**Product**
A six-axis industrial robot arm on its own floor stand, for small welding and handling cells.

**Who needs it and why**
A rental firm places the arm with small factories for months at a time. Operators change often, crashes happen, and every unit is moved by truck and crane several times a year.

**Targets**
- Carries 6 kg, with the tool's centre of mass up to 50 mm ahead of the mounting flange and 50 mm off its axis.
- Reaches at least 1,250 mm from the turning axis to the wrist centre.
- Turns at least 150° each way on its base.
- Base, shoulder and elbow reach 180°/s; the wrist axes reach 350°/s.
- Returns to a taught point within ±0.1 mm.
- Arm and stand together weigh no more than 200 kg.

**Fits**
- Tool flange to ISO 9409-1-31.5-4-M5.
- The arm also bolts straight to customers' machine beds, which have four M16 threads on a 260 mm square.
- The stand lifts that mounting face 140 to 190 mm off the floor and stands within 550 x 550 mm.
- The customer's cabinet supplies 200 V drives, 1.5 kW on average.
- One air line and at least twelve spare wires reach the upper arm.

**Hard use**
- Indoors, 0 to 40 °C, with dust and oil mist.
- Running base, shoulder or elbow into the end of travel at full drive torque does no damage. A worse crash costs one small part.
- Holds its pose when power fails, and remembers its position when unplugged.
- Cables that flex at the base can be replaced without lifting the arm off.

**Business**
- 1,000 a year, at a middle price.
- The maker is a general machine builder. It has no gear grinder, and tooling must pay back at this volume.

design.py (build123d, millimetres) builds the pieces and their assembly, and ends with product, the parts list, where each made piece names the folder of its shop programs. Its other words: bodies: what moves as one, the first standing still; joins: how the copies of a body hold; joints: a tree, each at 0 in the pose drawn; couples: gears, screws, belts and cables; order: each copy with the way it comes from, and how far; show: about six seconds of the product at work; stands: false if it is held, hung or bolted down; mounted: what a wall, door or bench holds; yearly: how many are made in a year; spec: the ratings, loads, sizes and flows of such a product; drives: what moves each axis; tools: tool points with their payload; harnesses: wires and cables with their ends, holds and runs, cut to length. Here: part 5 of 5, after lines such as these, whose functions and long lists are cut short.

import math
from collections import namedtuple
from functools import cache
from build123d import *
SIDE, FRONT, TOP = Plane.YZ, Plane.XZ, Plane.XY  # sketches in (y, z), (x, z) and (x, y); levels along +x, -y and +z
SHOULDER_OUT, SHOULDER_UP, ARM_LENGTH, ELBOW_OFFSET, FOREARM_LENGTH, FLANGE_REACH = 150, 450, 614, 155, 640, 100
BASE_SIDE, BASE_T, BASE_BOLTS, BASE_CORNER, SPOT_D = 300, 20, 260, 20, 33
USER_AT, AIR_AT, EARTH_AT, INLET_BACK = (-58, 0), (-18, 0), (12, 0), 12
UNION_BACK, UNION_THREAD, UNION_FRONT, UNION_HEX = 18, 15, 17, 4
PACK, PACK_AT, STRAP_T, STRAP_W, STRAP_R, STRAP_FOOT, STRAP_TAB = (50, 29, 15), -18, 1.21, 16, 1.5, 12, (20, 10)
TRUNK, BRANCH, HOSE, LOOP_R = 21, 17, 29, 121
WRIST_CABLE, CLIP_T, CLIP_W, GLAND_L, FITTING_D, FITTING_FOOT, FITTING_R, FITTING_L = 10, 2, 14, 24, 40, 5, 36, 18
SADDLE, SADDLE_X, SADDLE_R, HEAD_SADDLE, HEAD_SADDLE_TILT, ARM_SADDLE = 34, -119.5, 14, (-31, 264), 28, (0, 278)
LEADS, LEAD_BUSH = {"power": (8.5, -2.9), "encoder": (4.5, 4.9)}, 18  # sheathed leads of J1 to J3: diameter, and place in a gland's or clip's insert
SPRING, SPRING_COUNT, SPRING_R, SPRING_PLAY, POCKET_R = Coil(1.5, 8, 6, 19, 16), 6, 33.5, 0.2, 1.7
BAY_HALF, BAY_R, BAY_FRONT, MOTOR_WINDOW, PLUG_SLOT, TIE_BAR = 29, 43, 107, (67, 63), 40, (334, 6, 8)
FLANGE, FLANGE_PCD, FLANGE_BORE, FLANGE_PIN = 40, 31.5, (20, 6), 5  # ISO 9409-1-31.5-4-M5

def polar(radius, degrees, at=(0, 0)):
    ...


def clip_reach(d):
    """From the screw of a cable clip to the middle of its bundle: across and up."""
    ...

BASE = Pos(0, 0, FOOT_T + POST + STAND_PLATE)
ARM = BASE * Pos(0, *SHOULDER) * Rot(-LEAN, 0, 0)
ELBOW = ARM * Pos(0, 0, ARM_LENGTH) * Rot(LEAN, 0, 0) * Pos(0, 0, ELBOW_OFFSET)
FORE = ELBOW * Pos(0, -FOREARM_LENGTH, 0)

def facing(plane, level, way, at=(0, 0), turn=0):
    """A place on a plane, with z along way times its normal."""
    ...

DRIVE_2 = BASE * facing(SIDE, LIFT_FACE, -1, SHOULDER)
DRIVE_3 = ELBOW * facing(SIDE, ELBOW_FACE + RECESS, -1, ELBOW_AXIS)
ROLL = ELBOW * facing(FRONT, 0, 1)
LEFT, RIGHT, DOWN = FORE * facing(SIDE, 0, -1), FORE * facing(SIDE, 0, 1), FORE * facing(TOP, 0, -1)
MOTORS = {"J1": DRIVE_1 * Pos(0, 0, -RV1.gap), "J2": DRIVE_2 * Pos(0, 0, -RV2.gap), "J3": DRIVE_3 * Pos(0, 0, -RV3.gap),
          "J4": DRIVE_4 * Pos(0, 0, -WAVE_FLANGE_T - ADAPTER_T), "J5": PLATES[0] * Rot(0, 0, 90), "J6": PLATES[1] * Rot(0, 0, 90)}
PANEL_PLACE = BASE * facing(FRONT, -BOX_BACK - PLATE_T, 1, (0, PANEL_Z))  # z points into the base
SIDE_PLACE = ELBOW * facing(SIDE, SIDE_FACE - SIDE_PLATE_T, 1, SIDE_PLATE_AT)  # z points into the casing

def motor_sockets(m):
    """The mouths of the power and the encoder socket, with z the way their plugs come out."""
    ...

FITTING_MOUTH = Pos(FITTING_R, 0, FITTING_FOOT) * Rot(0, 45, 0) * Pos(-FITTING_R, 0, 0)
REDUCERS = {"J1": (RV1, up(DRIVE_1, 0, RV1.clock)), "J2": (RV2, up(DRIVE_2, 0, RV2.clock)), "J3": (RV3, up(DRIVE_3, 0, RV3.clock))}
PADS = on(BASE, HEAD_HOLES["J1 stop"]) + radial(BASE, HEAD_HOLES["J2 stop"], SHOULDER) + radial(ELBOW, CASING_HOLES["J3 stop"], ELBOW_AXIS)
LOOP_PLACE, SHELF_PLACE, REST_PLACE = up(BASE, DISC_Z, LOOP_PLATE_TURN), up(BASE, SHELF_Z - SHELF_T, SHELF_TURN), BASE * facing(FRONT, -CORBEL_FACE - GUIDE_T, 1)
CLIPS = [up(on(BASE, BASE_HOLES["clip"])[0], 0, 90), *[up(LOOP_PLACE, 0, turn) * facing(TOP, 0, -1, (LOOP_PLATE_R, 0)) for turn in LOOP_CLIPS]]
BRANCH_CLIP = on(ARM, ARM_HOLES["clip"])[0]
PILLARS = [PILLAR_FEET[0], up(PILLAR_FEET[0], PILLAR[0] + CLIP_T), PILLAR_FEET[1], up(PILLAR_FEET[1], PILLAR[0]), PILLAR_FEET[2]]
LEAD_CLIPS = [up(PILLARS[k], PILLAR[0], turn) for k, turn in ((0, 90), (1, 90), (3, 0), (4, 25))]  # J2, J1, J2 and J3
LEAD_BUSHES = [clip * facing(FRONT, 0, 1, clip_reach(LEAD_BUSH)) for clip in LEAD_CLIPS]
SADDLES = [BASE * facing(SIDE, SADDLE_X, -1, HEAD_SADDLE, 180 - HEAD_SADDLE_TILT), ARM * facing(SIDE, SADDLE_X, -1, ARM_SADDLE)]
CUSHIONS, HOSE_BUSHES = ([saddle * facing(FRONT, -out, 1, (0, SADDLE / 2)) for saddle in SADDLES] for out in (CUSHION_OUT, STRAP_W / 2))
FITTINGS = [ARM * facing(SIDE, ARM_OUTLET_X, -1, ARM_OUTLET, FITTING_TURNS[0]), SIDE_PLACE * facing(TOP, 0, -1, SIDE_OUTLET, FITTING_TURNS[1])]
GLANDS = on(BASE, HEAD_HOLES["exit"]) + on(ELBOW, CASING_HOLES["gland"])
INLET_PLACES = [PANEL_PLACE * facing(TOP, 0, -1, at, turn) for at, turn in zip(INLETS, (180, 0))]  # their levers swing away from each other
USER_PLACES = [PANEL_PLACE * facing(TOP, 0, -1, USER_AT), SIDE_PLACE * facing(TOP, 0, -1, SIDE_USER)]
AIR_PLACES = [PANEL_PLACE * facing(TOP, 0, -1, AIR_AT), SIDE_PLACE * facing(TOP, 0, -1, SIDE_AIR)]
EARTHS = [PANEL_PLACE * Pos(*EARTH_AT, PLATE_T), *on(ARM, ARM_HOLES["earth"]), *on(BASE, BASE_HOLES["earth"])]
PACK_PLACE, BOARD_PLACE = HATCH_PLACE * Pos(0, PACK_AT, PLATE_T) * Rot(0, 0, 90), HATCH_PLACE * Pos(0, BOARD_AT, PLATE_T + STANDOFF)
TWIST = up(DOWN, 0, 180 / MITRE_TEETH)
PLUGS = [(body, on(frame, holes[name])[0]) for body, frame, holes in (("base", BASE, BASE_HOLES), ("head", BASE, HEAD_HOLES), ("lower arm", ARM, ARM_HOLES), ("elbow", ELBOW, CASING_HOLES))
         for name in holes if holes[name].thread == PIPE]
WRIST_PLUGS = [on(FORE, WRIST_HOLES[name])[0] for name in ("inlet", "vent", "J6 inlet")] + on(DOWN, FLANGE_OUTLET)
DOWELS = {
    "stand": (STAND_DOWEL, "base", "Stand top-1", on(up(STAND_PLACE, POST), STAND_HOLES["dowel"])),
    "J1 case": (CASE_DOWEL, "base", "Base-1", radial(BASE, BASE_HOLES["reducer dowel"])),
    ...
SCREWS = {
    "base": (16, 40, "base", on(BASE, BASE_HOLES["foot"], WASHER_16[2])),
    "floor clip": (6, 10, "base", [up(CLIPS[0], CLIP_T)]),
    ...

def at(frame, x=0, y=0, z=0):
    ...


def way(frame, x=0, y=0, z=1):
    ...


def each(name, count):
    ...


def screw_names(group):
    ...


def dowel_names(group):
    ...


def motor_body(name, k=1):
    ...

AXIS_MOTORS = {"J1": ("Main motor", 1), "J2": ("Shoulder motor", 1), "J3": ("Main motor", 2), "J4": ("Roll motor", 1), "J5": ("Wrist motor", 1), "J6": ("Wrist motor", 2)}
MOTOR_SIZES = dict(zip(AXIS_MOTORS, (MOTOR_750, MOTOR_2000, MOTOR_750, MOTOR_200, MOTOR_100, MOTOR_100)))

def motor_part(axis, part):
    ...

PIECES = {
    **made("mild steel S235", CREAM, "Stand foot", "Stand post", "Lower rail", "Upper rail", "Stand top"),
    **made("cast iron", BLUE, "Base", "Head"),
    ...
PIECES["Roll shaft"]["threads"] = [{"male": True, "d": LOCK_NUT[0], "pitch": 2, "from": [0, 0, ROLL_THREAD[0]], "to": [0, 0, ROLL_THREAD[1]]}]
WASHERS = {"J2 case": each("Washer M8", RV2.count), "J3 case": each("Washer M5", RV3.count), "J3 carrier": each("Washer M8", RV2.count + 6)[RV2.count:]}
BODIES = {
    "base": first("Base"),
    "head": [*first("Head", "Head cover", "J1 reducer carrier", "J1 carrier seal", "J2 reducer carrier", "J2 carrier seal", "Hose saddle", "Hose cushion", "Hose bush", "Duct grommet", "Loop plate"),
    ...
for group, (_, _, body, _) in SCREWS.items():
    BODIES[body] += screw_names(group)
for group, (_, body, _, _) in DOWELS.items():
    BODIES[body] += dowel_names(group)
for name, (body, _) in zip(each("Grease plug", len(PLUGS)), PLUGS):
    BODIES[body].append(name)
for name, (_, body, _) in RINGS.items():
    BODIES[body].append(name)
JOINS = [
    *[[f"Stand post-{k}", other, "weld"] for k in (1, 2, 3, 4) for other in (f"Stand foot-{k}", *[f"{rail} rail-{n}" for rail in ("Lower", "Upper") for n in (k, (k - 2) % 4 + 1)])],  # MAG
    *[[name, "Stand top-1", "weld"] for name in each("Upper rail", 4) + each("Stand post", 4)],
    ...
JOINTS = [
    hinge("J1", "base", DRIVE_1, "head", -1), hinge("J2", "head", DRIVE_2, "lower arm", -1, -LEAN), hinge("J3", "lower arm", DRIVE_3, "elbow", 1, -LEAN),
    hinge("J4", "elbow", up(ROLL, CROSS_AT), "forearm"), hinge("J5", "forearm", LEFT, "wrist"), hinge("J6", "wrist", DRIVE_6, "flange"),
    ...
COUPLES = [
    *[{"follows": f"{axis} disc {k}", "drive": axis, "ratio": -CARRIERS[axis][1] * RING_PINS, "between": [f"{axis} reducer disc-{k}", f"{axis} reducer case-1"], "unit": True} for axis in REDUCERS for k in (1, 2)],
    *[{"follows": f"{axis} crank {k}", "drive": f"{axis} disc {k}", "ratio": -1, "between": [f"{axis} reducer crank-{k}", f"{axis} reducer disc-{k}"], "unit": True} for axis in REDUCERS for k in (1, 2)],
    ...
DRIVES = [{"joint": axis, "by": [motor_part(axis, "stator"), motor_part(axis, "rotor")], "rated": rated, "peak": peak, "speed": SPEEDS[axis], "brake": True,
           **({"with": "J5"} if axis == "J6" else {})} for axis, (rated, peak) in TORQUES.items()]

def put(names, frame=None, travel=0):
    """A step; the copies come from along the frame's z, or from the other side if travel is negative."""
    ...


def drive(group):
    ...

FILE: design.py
def drive_on_washers(group):
    return [put(WASHERS[group], SCREWS[group][3][0], 60), drive(group)]


def press_dowels(group):
    return put(dowel_names(group), DOWELS[group][3][0], 40)


def aside(name, frame, travel, *steps):
    return [{"group": name, "steps": list(steps)}, put(f"@{name}", frame, travel)]


def whole_motor(axis):
    return motor_body(*AXIS_MOTORS[axis]) + [motor_part(axis, "rotor")]


def whole_wave(axis):
    return [f"{axis} {part}" for part in ("reducer case", "flexspline", "wave generator")]


def bearing(name, k=1):
    return [f"{name} bearing outer-{k}", f"{name} bearing inner-{k}"]


def fit_reducer(axis, travel):
    frame = REDUCERS[axis][1]
    return aside(f"{axis} reducer", frame, travel, put([f"{axis} reducer case", f"{axis} reducer carrier", *each(f"{axis} reducer crank", 2), *each(f"{axis} reducer disc", 2)]),
                 put(f"{axis} case seal", frame, 60), put(f"{axis} carrier seal", frame, -20))


def fit_stop(k):
    return aside(f"J{k} stop", PADS[k - 1], 150, put(f"Stop pin-{k}"), put(f"J{k} stop pad", PADS[k - 1], -80))


def fit_main_motor(axis, travel):
    return [put(motor_part(axis, "seal"), MOTORS[axis], -travel),
            *aside(f"{axis} motor", MOTORS[axis], -travel, put(whole_motor(axis)), put(f"{axis} input gear", MOTORS[axis], 40), drive(f"{axis} input")), drive(f"{axis} motor")]


def fit_wrist_motor(axis, k):
    frame = MOTORS[axis]
    return [*aside(f"{axis} motor", frame, 120, put(whole_motor(axis)), put(f"Motor plate-{k}", frame, 30), drive(f"{axis} motor")),
            put(each("Washer M4", 3 * k)[-3:], frame, 30), drive(f"{axis} plate"), put(f"Small pulley-{k}", frame, 30)]


def mitre_steps(k, frame, housing, spacer, shaft, *seals):
    across = frame * SIDE.location
    return [put(housing), *[put(seal, frame, 30) for seal in seals], put(bearing("Shaft", 2 * k - 1), frame, -20), put(shaft, frame, -70), put(spacer, frame, 70),
            put(bearing("Shaft", 2 * k), frame, 50), put(f"Mitre gear-{k}", frame, -20), put(f"Set screw-{k}", across, 40)]


def clip_leads(k):
    return aside(f"lead clip {k}", LEAD_CLIPS[k - 1], 30, put(f"Lead clip-{k}"), put(f"Lead bush-{k}", LEAD_BUSHES[k - 1], 20))


def fit_pillars(*numbers):
    return [put(f"Lead pillar-{k}", PILLARS[k - 1], 30) for k in numbers]


def saddle_group(k):
    return {"group": f"saddle {k}", "steps": [put(f"Hose bush-{k}"), put(f"Hose cushion-{k}", CUSHIONS[k - 1], 30), put(f"Hose saddle-{k}", SADDLES[k - 1], 50)]}


def grease(*numbers):
    return [put(f"Grease plug-{k}", PLUGS[k - 1][1], 20) for k in numbers]


ORDER = [
    put(each("Stand foot", 4)), put(each("Stand post", 4), BASE, 50), *[put(each(rail, 4)[k::2], BASE, 150) for rail in ("Lower rail", "Upper rail") for k in (0, 1)], put("Stand top", BASE, 30), put(each("Anchor bolt", 4), BASE, 180),
    press_dowels("stand"), put("Base", BASE, 50), put(each("Washer M16", 4), BASE, 200), drive("base"), put("Glide sheet", BASE, 200), drive("glide"),
    put("Stop block", BASE, 80), drive("stop block"), put("Loop shelf", BASE, 60), drive("shelf"), put("Drum liner", BASE, 180), put("Turn seal", BASE, 30),
    press_dowels("J1 case"), *fit_reducer("J1", -100), drive("J1 case"),
    *aside("head", BASE, 80, put("Head"), *fit_stop(1), *fit_stop(2), press_dowels("J1 carrier"), press_dowels("J2 carrier"), put(each("Loop guide", 3), BASE, -50), drive("guides"),
           *[{"put": [name], "path": [[10, 0, 0], [0, 80, 0]]} for name in each("Head gland", 2)]),
    drive("J1 carrier"), *fit_main_motor("J1", 420), *fit_reducer("J2", 150), drive("J2 carrier"), *fit_main_motor("J2", 220),
    *aside("lower arm", DRIVE_2, 150, put("Lower arm"), press_dowels("J2 case"), press_dowels("J3 case")), *drive_on_washers("J2 case"),

    *aside("elbow", DRIVE_3, -100, put("Elbow casing"), *fit_stop(3), press_dowels("J3 carrier"), *fit_reducer("J3", 80), *drive_on_washers("J3 carrier"), *fit_main_motor("J3", 180),
           *aside("roll drive", ROLL, -150, put(["J4 reducer case", "J4 flexspline"]), put("Roll pinion", ROLL, 20), drive("pinion")), put("Motor adapter", ROLL, -120), drive("J4 reducer"),
           *aside("J4 motor", ROLL, -120, put(whole_motor("J4")), put("J4 wave generator", ROLL, 20), put("End washer-3", ROLL, 20), drive("J4 rotor end")), drive("J4 motor"),
           put("Housing seal", ROLL, 20), put("Elbow gland", GLANDS[2], 40), *fit_pillars(5), put("Feeder bracket", BASE, 30), drive("feeder")),
    *drive_on_washers("J3 case"),
    *aside("forearm", ROLL, 170, put("Forearm"), *aside("roll shaft", ROLL, -30, put("Roll shaft"), press_dowels("forearm"), put("Cable liner", ROLL, 200)), drive("forearm"),
           *aside("roll housing", ROLL, -190, put("Roll housing"), put(bearing("Roll"), ROLL, -30), put("Roll retainer", ROLL, -20), drive("retainer"), put("Roll seal", ROLL, 20)),
           put("Lock nut", ROLL, -150), *aside("roll gear", ROLL, -60, put("Roll gear"), put(each("Scissor spring", SPRING_COUNT), ROLL, 20), put("Scissor gear", ROLL, 20)),
           drive("gear"), put(bearing("Tail"), ROLL, -30),
           # J5 reducer, trunnion, twist housing and twist cap close the wrist's grease chambers, and are bedded in liquid gasket
           *aside("wrist", ROLL, 120, put("Wrist body"), press_dowels("wrist")), put(whole_wave("J5"), RIGHT, 50), drive("J5 reducer"), drive("J5 output"),
           *aside("trunnion", LEFT, 60, *mitre_steps(1, LEFT, "Wrist trunnion", "Short spacer", "Twist input shaft", "Twist seal"), put("Key-1", LEFT * SIDE.location, 30)), drive("trunnion"),
           *aside("bearing cap", LEFT, 40, put("Bearing cap"), put(bearing("Wrist"), LEFT, -20), put("Wrist seal", LEFT, -20)), drive("cap"),
           *aside("twist", DOWN, 80, *mitre_steps(2, TWIST, "Twist quill", "Long spacer", "Twist shaft")), drive("quill"),
           put("J6 wave generator", DOWN, 30), put("Key-2", DOWN, 40), put("End washer-2", DOWN, 20), drive("J6 wave end"),
           *aside("flange", DOWN, 40, put("Twist housing"), put("Housing shim", DOWN, 20), put(bearing("Flange"), DOWN, 20),
                  *aside("twist cap", DOWN, 20, put("Twist cap"), put("Flange seal", DOWN, 20)), *aside("tool flange", DOWN, 40, put("Tool flange"), put("Flange shim", DOWN, -20)),
                  put("Clamp ring", DOWN, -40), put(["J6 reducer case", "J6 flexspline"], DOWN, -40), drive("J6 reducer"), drive("flange")), drive("block"),
           *fit_wrist_motor("J5", 1), put("Large pulley", RIGHT, 30), put("J5 belt", RIGHT, 30), put(["Pulley cap-1", "End washer-1"], RIGHT, 20), drive("J5 rotor end"), drive("J5 wave end"),
           *fit_wrist_motor("J6", 2), put("Small pulley-3", LEFT, 30), put("J6 belt", LEFT, 30), put(["Pulley cap-2", "Pulley cap-3"], LEFT, 20), drive("J6 rotor end"), drive("J6 input end"),
           *[put(f"Wrist plug-{k + 1}", place, 20) for k, place in enumerate(WRIST_PLUGS)]),
    *[put(name, ROLL, 60) for name in screw_names("housing")],
    *grease(len(PLUGS)), put("Tail seal", ROLL, -130), put("Tie bracket", ROLL, -60), drive("tie bracket"), put("Hose fitting-1", FITTINGS[0], 30),
    # The J1 loop's clips are closed round the harness on the bench, two of them on their plate, which is lifted into its pocket through the cable door.
    {"put": ["Harness clip-1"], "path": [[0, 70, 0], [0, 0, 30], [0, 150, 0]]}, drive("floor clip"),
    {"group": "loop plate", "steps": [put("Loop plate"), put(["Harness clip-2", "Harness clip-3"], BASE, -30), drive("loop clips")]},
    {"put": ["@loop plate"], "path": [[0, 0, -13.5], [0, 20, -9], [0, 0, -7], [0, 200, -20]]}, drive("loop plate"),
    put("Loop rest", REST_PLACE, -180), drive("rest"), put("Earth washer-3", EARTHS[2], 200), drive("base earth"),
    *fit_pillars(1), *clip_leads(1), *fit_pillars(2, 3, 4), *clip_leads(2), *clip_leads(3), drive("head leads"),
    saddle_group(1), {"put": ["@saddle 1"], "path": [[-1, 0, 0], [0, 15, -15], [-70, 0, 0]]}, drive("head saddle"), put("Duct grommet", BASE, 20),
    saddle_group(2), {"put": ["@saddle 2"], "path": [[-1, 0, 0], [-ARM_SADDLE[1] / 2 * v for v in way(ARM)], [-70, 0, 0]]}, drive("arm saddle"), put("Branch clip", BRANCH_CLIP, 80), drive("arm clip"), put("Earth washer-2", EARTHS[1], 80), drive("arm earth"),
    *clip_leads(4), drive("elbow leads"),
    # The side plate is threaded onto the harness, and its socket and union are connected, before it is screwed down.
    *aside("side plate", SIDE_PLACE, -45, put("Side plate"), put("Air union-2", SIDE_PLACE, -30), put("Union nut-2", SIDE_PLACE, 30), put("Hose fitting-2", FITTINGS[1], 30),
           put("User socket-2", SIDE_PLACE, -30), drive("elbow socket")), drive("side plate"),
    *aside("connector plate", PANEL_PLACE, -40, put("Connector plate"), put("Air union", PANEL_PLACE, -30), put("Union nut", PANEL_PLACE, 30),
           put([*each("Base connector", 2), "User socket"], PANEL_PLACE, -30), drive("inlets"), drive("base socket"),
           put("Earth washer-1", PANEL_PLACE, 20), drive("earth")), drive("panel"),
    *aside("battery", PANEL_PLACE, -50, put("Battery cover"), put(each("Board pillar", 2), PANEL_PLACE, 20), put("Battery board", PANEL_PLACE, 20), drive("board"),
           put("Battery pack", PANEL_PLACE, 20), put("Battery strap", PANEL_PLACE, 30), drive("battery")), drive("hatch"),
    put("Head cover", DRIVE_2, 30), drive("head cover"), put("Arm cover", DRIVE_2, 30), drive("arm cover"), put("Rear cover", ROLL, -40), drive("rear cover"),
    put("Forearm cover-1", RIGHT, 30), drive("right cover"), put("Forearm cover-2", LEFT, 30), drive("left cover"), *grease(*range(1, len(PLUGS))),
]


# ---------------------------------------------------------------- wiring
# The cabinet (three-phase 200 V, 1.5 kVA) is left out; its stop button drops the amplifiers' contactors and the brake supply.
# 2BC, motors:    one amplifier an axis, 200 V; J1 and J3 4.4 A (13 peak), J2 11.6 A (29) on two wires and two pins a phase, J4 1.6 A (5), J5 and J6 0.9 A (2.8)
# 2BC, brakes:    one 24 V output an axis; J2 0.5 A, the others 0.3 A
# 1BC, encoders:  5 V 0.15 A and a serial pair an axis; each screen has its own pin in every plug, from the motor's frame to the cabinet's earth
# Battery board:  3.6 V from the pack in the base, 20 uA an encoder
# 3BC, user:      eight signal and six power wires and an air line, from the base to the elbow
# Earth:          a wire to each motor, the base, the connector plate and the lower arm; the stand is bonded by the bare seat and the bolts of the base
MOTOR_WIRES = {"J1": (1.25, 4.4), "J2": (1.25, 5.8), "J3": (1.25, 4.4), "J4": (0.5, 1.6), "J5": (0.5, 0.9), "J6": (0.5, 0.9)}  # mm2 and A of one wire
ENCODER_CORES = (("5V", "red", 0.15), ("0V", "black", 0.15), ("DATA+", "blue", 0.02), ("DATA-", "white", 0.02), ("FG", "screen", 0))
BACKUP_CORES = (("BAT", "orange", 0.001), ("0BT", "brown", 0.001))
PLUG_PINS = {"power": 6, "encoder": len(ENCODER_CORES + BACKUP_CORES)}
ARM_AXES, WRIST_AXES = ("J1", "J2", "J3", "J4"), ("J5", "J6")
# Outside the castings the motors' leads are PUR-sheathed cables: body, gland, clips, and the lengths from the breakout on
LEAD_WAYS = {"J1": ("head", "Head gland-1", (2,), {"power": (85, 28, 130, 64), "encoder": (100, 130, 105)}),
             "J2": ("head", "Head gland-2", (1, 3), {"power": (53, 28, 130, 180, 145), "encoder": (69, 130, 180, 165)}),
             "J3": ("elbow", "Elbow gland-1", (4,), {"power": (160, 28, 105, 225), "encoder": (190, 120, 170)})}


def end(copy, kind, frame, level=0, sense=1, **more):
    return {"on": copy, "by": kind, "at": at(frame, z=level), "out": way(frame, z=sense), "row": way(frame, 1, 0, 0), **more}


def bulkhead(plate_name, copy, kind, frame, **more):
    return end(plate_name, kind, frame, -INLET_BACK, -1, drawn=copy, **more)


def motor_ends(axes):
    """The round plugs go on once their leads have passed the glands."""
    ends = {}
    for axis in axes:
        m = MOTOR_SIZES[axis]
        power, signal = (MOTORS[axis] * socket for socket in motor_sockets(m))
        more = {"keyed": f"sleeve marked {axis}, and the length of its branch", "fitted_in_place": bool(m.plug), **({"after": f"@{axis} motor"} if axis in WRIST_AXES else {})}
        ends[f"{axis} power"] = end(motor_part(axis, "stator"), {28: "M23 6", 21: "M17 6", 0: "Micro-Fit 2x3"}[m.plug], power, **more)
        ends[f"{axis} encoder"] = end(motor_part(axis, "encoder" if m.plug else "stator"), "M12 8" if m.plug else "JST PA 7", signal, **more)
    return ends


def inline_ends(other, sense):
    """The two plug pairs in the elbow casing at which the wrist cable parts from the main harness."""
    return {f"wrist {name}": {"by": kind, "mates": f"{other}.wrist {name}", "body": "elbow", "at": at(ELBOW, -42, 36, level), "out": [0, sense, 0], "row": [1, 0, 0], "after": "Hose fitting-1"}
            for name, kind, level in (("power", "Micro-Fit 2x6", 14), ("encoder", "Nano-Fit 2x7", 0))}


def pins(name, before):
    return lambda n: f"{name}.{before + n}"


def power_wires(axis, start, finish):
    (size, amps), brake_amps = MOTOR_WIRES[axis], 0.5 if axis == "J2" else 0.3
    wires = [*[(f"{axis} {phase}", size, colour, amps) for phase, colour in zip("UVW", ("red", "white", "blue"))], ("PE", 2 * size if axis == "J2" else size, "green-yellow", 0),
             (f"{axis} BK+", 0.5, "yellow", brake_amps), (f"{axis} BK-", 0.5, "grey", brake_amps)]
    return [[net, start(n), finish(n), f"{mm2} mm2 {colour} PTFE flex", load] for n, (net, mm2, colour, load) in enumerate(wires, 1)]


def backup_wires(start, finish):
    return [[net, start(n), finish(n), f"0.2 mm2 {colour} PTFE flex", amps] for n, (net, colour, amps) in enumerate(BACKUP_CORES, 1)]


def backup_pins(axis):
    """J1 to J3 have the battery pair inside their encoder cable; it is joined at spare pins of 1BC."""
    return ("1BC", len(ENCODER_CORES) * len(MOTORS) + 2 * ARM_AXES.index(axis)) if axis in LEAD_WAYS else far_plug(axis, "encoder", len(ENCODER_CORES))


def encoder_cable(axis, start, finish):
    cores = [[f"{axis} {net}", str(start[1] + n), str(finish[1] + n), colour, amps] for n, (net, colour, amps) in enumerate(ENCODER_CORES, 1)]
    if axis not in LEAD_WAYS:
        return {"kind": "2x2x0.14 screened twisted-pair robot cable", "d": 4, "from": start[0], "to": finish[0], "cores": cores}
    cores += [[net, str(backup_pins(axis)[1] + n), str(len(ENCODER_CORES) + n), colour, amps] for n, (net, colour, amps) in enumerate(BACKUP_CORES, 1)]
    return {"kind": "3x2x0.14 screened twisted-pair PUR robot cable", "d": LEADS["encoder"][0], "from": start[0], "to": finish[0], "cores": cores}


def motor_wires(axis):
    plug = (f"{axis} sheath", 0) if axis in LEAD_WAYS else far_plug(axis, "power")
    second = power_wires(axis, pins("2BC", 6 * len(MOTORS)), pins(plug[0], 6))[:3] if axis == "J2" else []
    return power_wires(axis, pins("2BC", 6 * list(MOTORS).index(axis)), pins(*plug)) + second


def power_cable(axis):
    """Its sheath ends in the casting, just behind the gland, and its cores go on in the trunk."""
    cores = [[net, str(k + 1), str(k % 6 + 1), "{2} {0} {1}".format(*wire.split()), amps] for k, (net, _, _, wire, amps) in enumerate(motor_wires(axis))]
    return {"kind": f"{len(cores)}x{MOTOR_WIRES[axis][0]} black PUR robot cable 600 V", "d": LEADS["power"][0], "from": f"{axis} sheath", "to": f"{axis} power", "cores": cores}


def far_plug(axis, name, skip=0):
    """Where the main harness ends for an axis, and how many pins come before its own."""
    return (f"wrist {name}", PLUG_PINS[name] * WRIST_AXES.index(axis) + skip) if axis in WRIST_AXES else (f"{axis} {name}", skip)


def breakout(frame, point, along):
    return {"at": at(frame, *point), "along": way(frame, *along)}


def held(copy, frame, point, along):
    return {"by": copy, **breakout(frame, point, along)}


def clipped(copy, frame, d):
    return held(copy, frame, (clip_reach(d)[0], 0, clip_reach(d)[1]), (0, 1, 0))


def led(frame, *points):
    return [at(frame, *p) for p in points]


def round_column(radius, *points):
    return [at(BASE, *polar(radius, degrees), level) for degrees, level in points]


def sleeved(*via, cover="braid"):
    return {"via": list(via), "cover": cover}


def sheath_ends():
    return {f"{axis} sheath": {"by": "strip", "body": body, **breakout(frame, (0, LEADS["power"][1], -20), (0, 0, 1))} for (axis, (body, *_)), frame in zip(LEAD_WAYS.items(), GLANDS)}


def lead_holds(axis, lead):
    _, copy, clips, _ = LEAD_WAYS[axis]
    return {f"{axis} {lead} gland": held(copy, GLANDS[ARM_AXES.index(axis)], (0, LEADS[lead][1], 8), (0, 0, 1)),
            **{f"{axis} {lead} clip {k}": held(f"Lead bush-{k}", LEAD_BUSHES[k - 1], (0, LEADS[lead][1], 0), (0, 0, 1)) for k in clips}}


def lead_run(axis, lead):
    body, _, _, lengths = LEAD_WAYS[axis]
    stations = [f"{axis} sheath"] * (lead == "power") + list(lead_holds(axis, lead)) + [f"{axis} {lead}"]
    return [f"{body} fork", *[item for pair in zip(lengths[lead], stations) for item in pair]]


HOSE_COVER = f"sleeve {HOSE - 1}"
HARNESSES = [{
    "name": "Arm", "after": "Hose fitting-1",
    "ends": {
        **{f"{k + 1}BC": bulkhead("Connector plate-1", f"Base connector-{k + 1}", "heavy-duty 41", INLET_PLACES[k], amps=16, keyed="coding pins") for k in (0, 1)},
        "3BC": bulkhead("Connector plate-1", "User socket-1", "M23 17", USER_PLACES[0], amps=8, mm2=1),
        "user": bulkhead("Side plate-1", "User socket-2", "M23 17", USER_PLACES[1], amps=8, mm2=1, fitted_in_place=True),
        **{name: end(f"Air union-{k + 1}", "fitting", AIR_PLACES[k], -UNION_BACK, -1) for k, name in enumerate(("air in", "air out"))},
        "earth": {"on": "Connector plate-1", "by": "ring M5", "at": at(EARTHS[0]), "out": way(EARTHS[0], 0, -1, 0), "row": way(EARTHS[0])},
        "arm earth": {"on": "Lower arm-1", "by": "ring M5", "at": at(EARTHS[1]), "out": way(ARM, z=-1), "row": way(EARTHS[1])},
        "base earth": {"on": "Base-1", "by": "ring M5", "at": at(EARTHS[2]), "out": [-1, 0, 0], "row": way(EARTHS[2])},
        "backup": {"board": "Battery board-1", "ref": "J3"}, **motor_ends(ARM_AXES), **sheath_ends(), **inline_ends("Wrist", -1)},
    "holds": {
        "box": breakout(BASE, (-50, 156, 34), (3, -9, -2)),
        **{name: clipped(f"Harness clip-{k + 1}", CLIPS[k], TRUNK) for k, name in enumerate(("floor", "disc", "sole"))},
        "head fork": breakout(BASE, (-123, 12, 208), (-2, -7, 7)),
        **{name: held(f"Hose cushion-{k + 1}", CUSHIONS[k], (0, 0, 2), (0, 0, 1)) for k, name in enumerate(("head saddle", "arm saddle"))},
        **{name: held(f"Hose fitting-{k + 1}", FITTINGS[k] * FITTING_MOUTH, (0, 0, FITTING_L / 2), (0, 0, 1)) for k, name in enumerate(("arm outlet", "elbow inlet"))},
        "arm clip": clipped("Branch clip-1", BRANCH_CLIP, BRANCH),
        "elbow fork": breakout(ELBOW, (-82, -6, -14), (1, 0, 0)),
        **{name: hold for axis in LEAD_WAYS for lead in LEADS for name, hold in lead_holds(axis, lead).items()}},
    "runs": [
        *[sleeved(name, length, "box") for name, length in (("1BC", 170), ("2BC", 135), ("3BC", 160))], ["air in", 165, "box"], ["earth", 180, "box"], sleeved("backup", 260, "box"),  # long enough to draw the plates off
        ["base earth", 170, *led(BASE, (-45, 135, 95), (-55, 185, 75)), "box"],
        sleeved("box", 70, "floor"),
        sleeved("floor", 740, *round_column(LOOP_R, (50, 28), (10, 28), (-42, 28), (-67, 49), (-77, 100), (-67, 151), (-42, 173), (10, 173), (50, 173)), "disc", cover=f"sleeve {TRUNK + 1}"),
        sleeved("disc", 84, "sole"), sleeved("sole", 134, *round_column(LOOP_R - 2, (135, 175), (152, 177)), "head fork"), sleeved("head fork", 88, "head saddle"),
        sleeved("head saddle", 473, *led(BASE, (-145, -95, 370), (-150, -118, 460)), "arm saddle", cover=HOSE_COVER),
        ["arm saddle", 66, "arm earth"], sleeved("arm saddle", 122, "arm clip"), sleeved("arm clip", 147, *led(ARM, (-121, 0, 414), (-132, 0, 448)), "arm outlet"),
        sleeved("arm outlet", 470, *led(ELBOW, (-295, 40, -255), (-265, 75, -115)), "elbow inlet", cover=HOSE_COVER),
        sleeved("elbow inlet", 82, "elbow fork"), ["elbow inlet", 150, "air out"],
        *[sleeved("elbow fork", length, name) for name, length in (("user", 130), ("J4 power", 142), ("J4 encoder", 162), ("wrist power", 68), ("wrist encoder", 62))],
        *[lead_run(axis, lead) for axis in LEAD_WAYS for lead in LEADS]],
    "wires": [*[wire for axis in MOTORS for wire in motor_wires(axis)],
              *[wire for k, axis in enumerate(MOTORS) for wire in backup_wires(pins("backup", 2 * k), pins(*backup_pins(axis)))],
              *[[f"USER {n}", f"3BC.{n}", f"user.{n}", *(("0.2 mm2 violet PTFE flex", 1) if n <= 8 else ("1 mm2 black PTFE flex", 5))] for n in range(1, 15)],
              ["PE", "2BC.40", "arm earth.1", "1.25 mm2 green-yellow PTFE flex"],
              *[["PE", "2BC.41", f"{name}.1", "2.5 mm2 green-yellow"] for name in ("earth", "base earth")]],
    "cables": [*[encoder_cable(axis, ("1BC", len(ENCODER_CORES) * k), far_plug(axis, "encoder")) for k, axis in enumerate(MOTORS)], *map(power_cable, LEAD_WAYS),
               {"kind": "black PA hose 6x4", "d": 6, "from": "air in", "to": "air out"}],
}, {
    "name": "Wrist", "after": "Forearm-1",
    "ends": {**motor_ends(WRIST_AXES), **inline_ends("Arm", 1)},
    "holds": {
        "tail": breakout(ELBOW, (-36, 74, 3), (6, 8, 0)),
        "roll back": {"tie": "Tie bracket-1", "after": "Hose fitting-1", **breakout(ELBOW, (0, 48, 0), (0, 1, 0))},
        "roll front": {"tie": "Forearm-1", **breakout(FORE, (0, TIE_BAR[0] + 13, TIE_BAR[1] + (TIE_BAR[2] - 2 + WRIST_CABLE) / 2), (0, 1, 0))},
        "fork": breakout(FORE, (-20, 262, 36), (0, -1, 0))},
    "runs": [sleeved("wrist power", 35, "tail"), sleeved("wrist encoder", 34, "tail"), sleeved("tail", 50, "roll back"), sleeved("roll back", 347, *led(ELBOW, (0, -30, 0), (0, -200, 0)), "roll front"),
             sleeved("roll front", 100, *led(FORE, (-18, 300, 28)), "fork"), sleeved("fork", 68, "J5 power"), sleeved("fork", 56, "J5 encoder"),
             sleeved("fork", 105, "J6 power"), sleeved("fork", 135, *led(FORE, (15, 228, 25), (22, 203, 0)), "J6 encoder")],
    "wires": [wire for axis in WRIST_AXES for wire in power_wires(axis, pins(*far_plug(axis, "power")), pins(f"{axis} power", 0))
              + backup_wires(pins(*far_plug(axis, "encoder", len(ENCODER_CORES))), pins(f"{axis} encoder", len(ENCODER_CORES)))],
    "cables": [encoder_cable(axis, far_plug(axis, "encoder"), (f"{axis} encoder", 0)) for axis in WRIST_AXES],
}, {
    "name": "Battery lead", "after": "Battery strap-1",
    "ends": {"pack": end("Battery pack-1", "lead", PACK_PLACE * facing(SIDE, PACK[0] / 2, 1, (11.5, PACK[2] / 2), 90), pitch=1.5), "board": {"board": "Battery board-1", "ref": "J1"}},
    "runs": [["pack", 45, "board"]],
    "wires": [["PACK1", "pack.1", "board.1", "AWG26 red", 0.001], ["0BT", "pack.2", "board.2", "AWG26 black", 0.001]],
}]

SHOW = [
    {"move": {"J1": -50, "J2": 60, "J3": 25, "J4": 0, "J5": 35, "J6": -110}, "seconds": 1.4},
    {"move": {"J1": 45, "J2": 66, "J3": 33, "J4": 0, "J5": 33, "J6": 110}, "seconds": 2, "steady": True},
    {"move": {"J1": 20, "J2": 40, "J3": 40, "J4": 85, "J5": 130, "J6": 0}, "seconds": 1},
    {"move": {"J1": -20, "J2": 36, "J3": 52, "J4": -85, "J5": 130, "J6": -90}, "seconds": 1.2},
    {"move": {"J1": 0, "J2": 0, "J3": 0, "J4": 0, "J5": 0, "J6": 0}, "seconds": 1.2},
]

product = {
    "name": "Six-axis industrial robot arm",
    "yearly": 1000,
    "pieces": PIECES, "bodies": BODIES, "joins": JOINS, "joints": JOINTS, "couples": COUPLES, "drives": DRIVES,
    "tools": [{"on": "Tool flange-1", "at": at(DOWN, z=FLANGE_REACH), "payload_kg": 6}],
    "harnesses": HARNESSES, "order": ORDER, "show": SHOW,
    "stands": False, "mounted": each("Stand foot", 4) + each("Anchor bolt", 4),
    "spec": {"grams": 130000 + 34000,  # arm and stand
             "volts": 200, "watts": 1500, "mates": [["Tool flange-1", f"PCD {FLANGE_PCD}"], ["Base-1", f"holes {BASE_BOLTS}"]]},
}
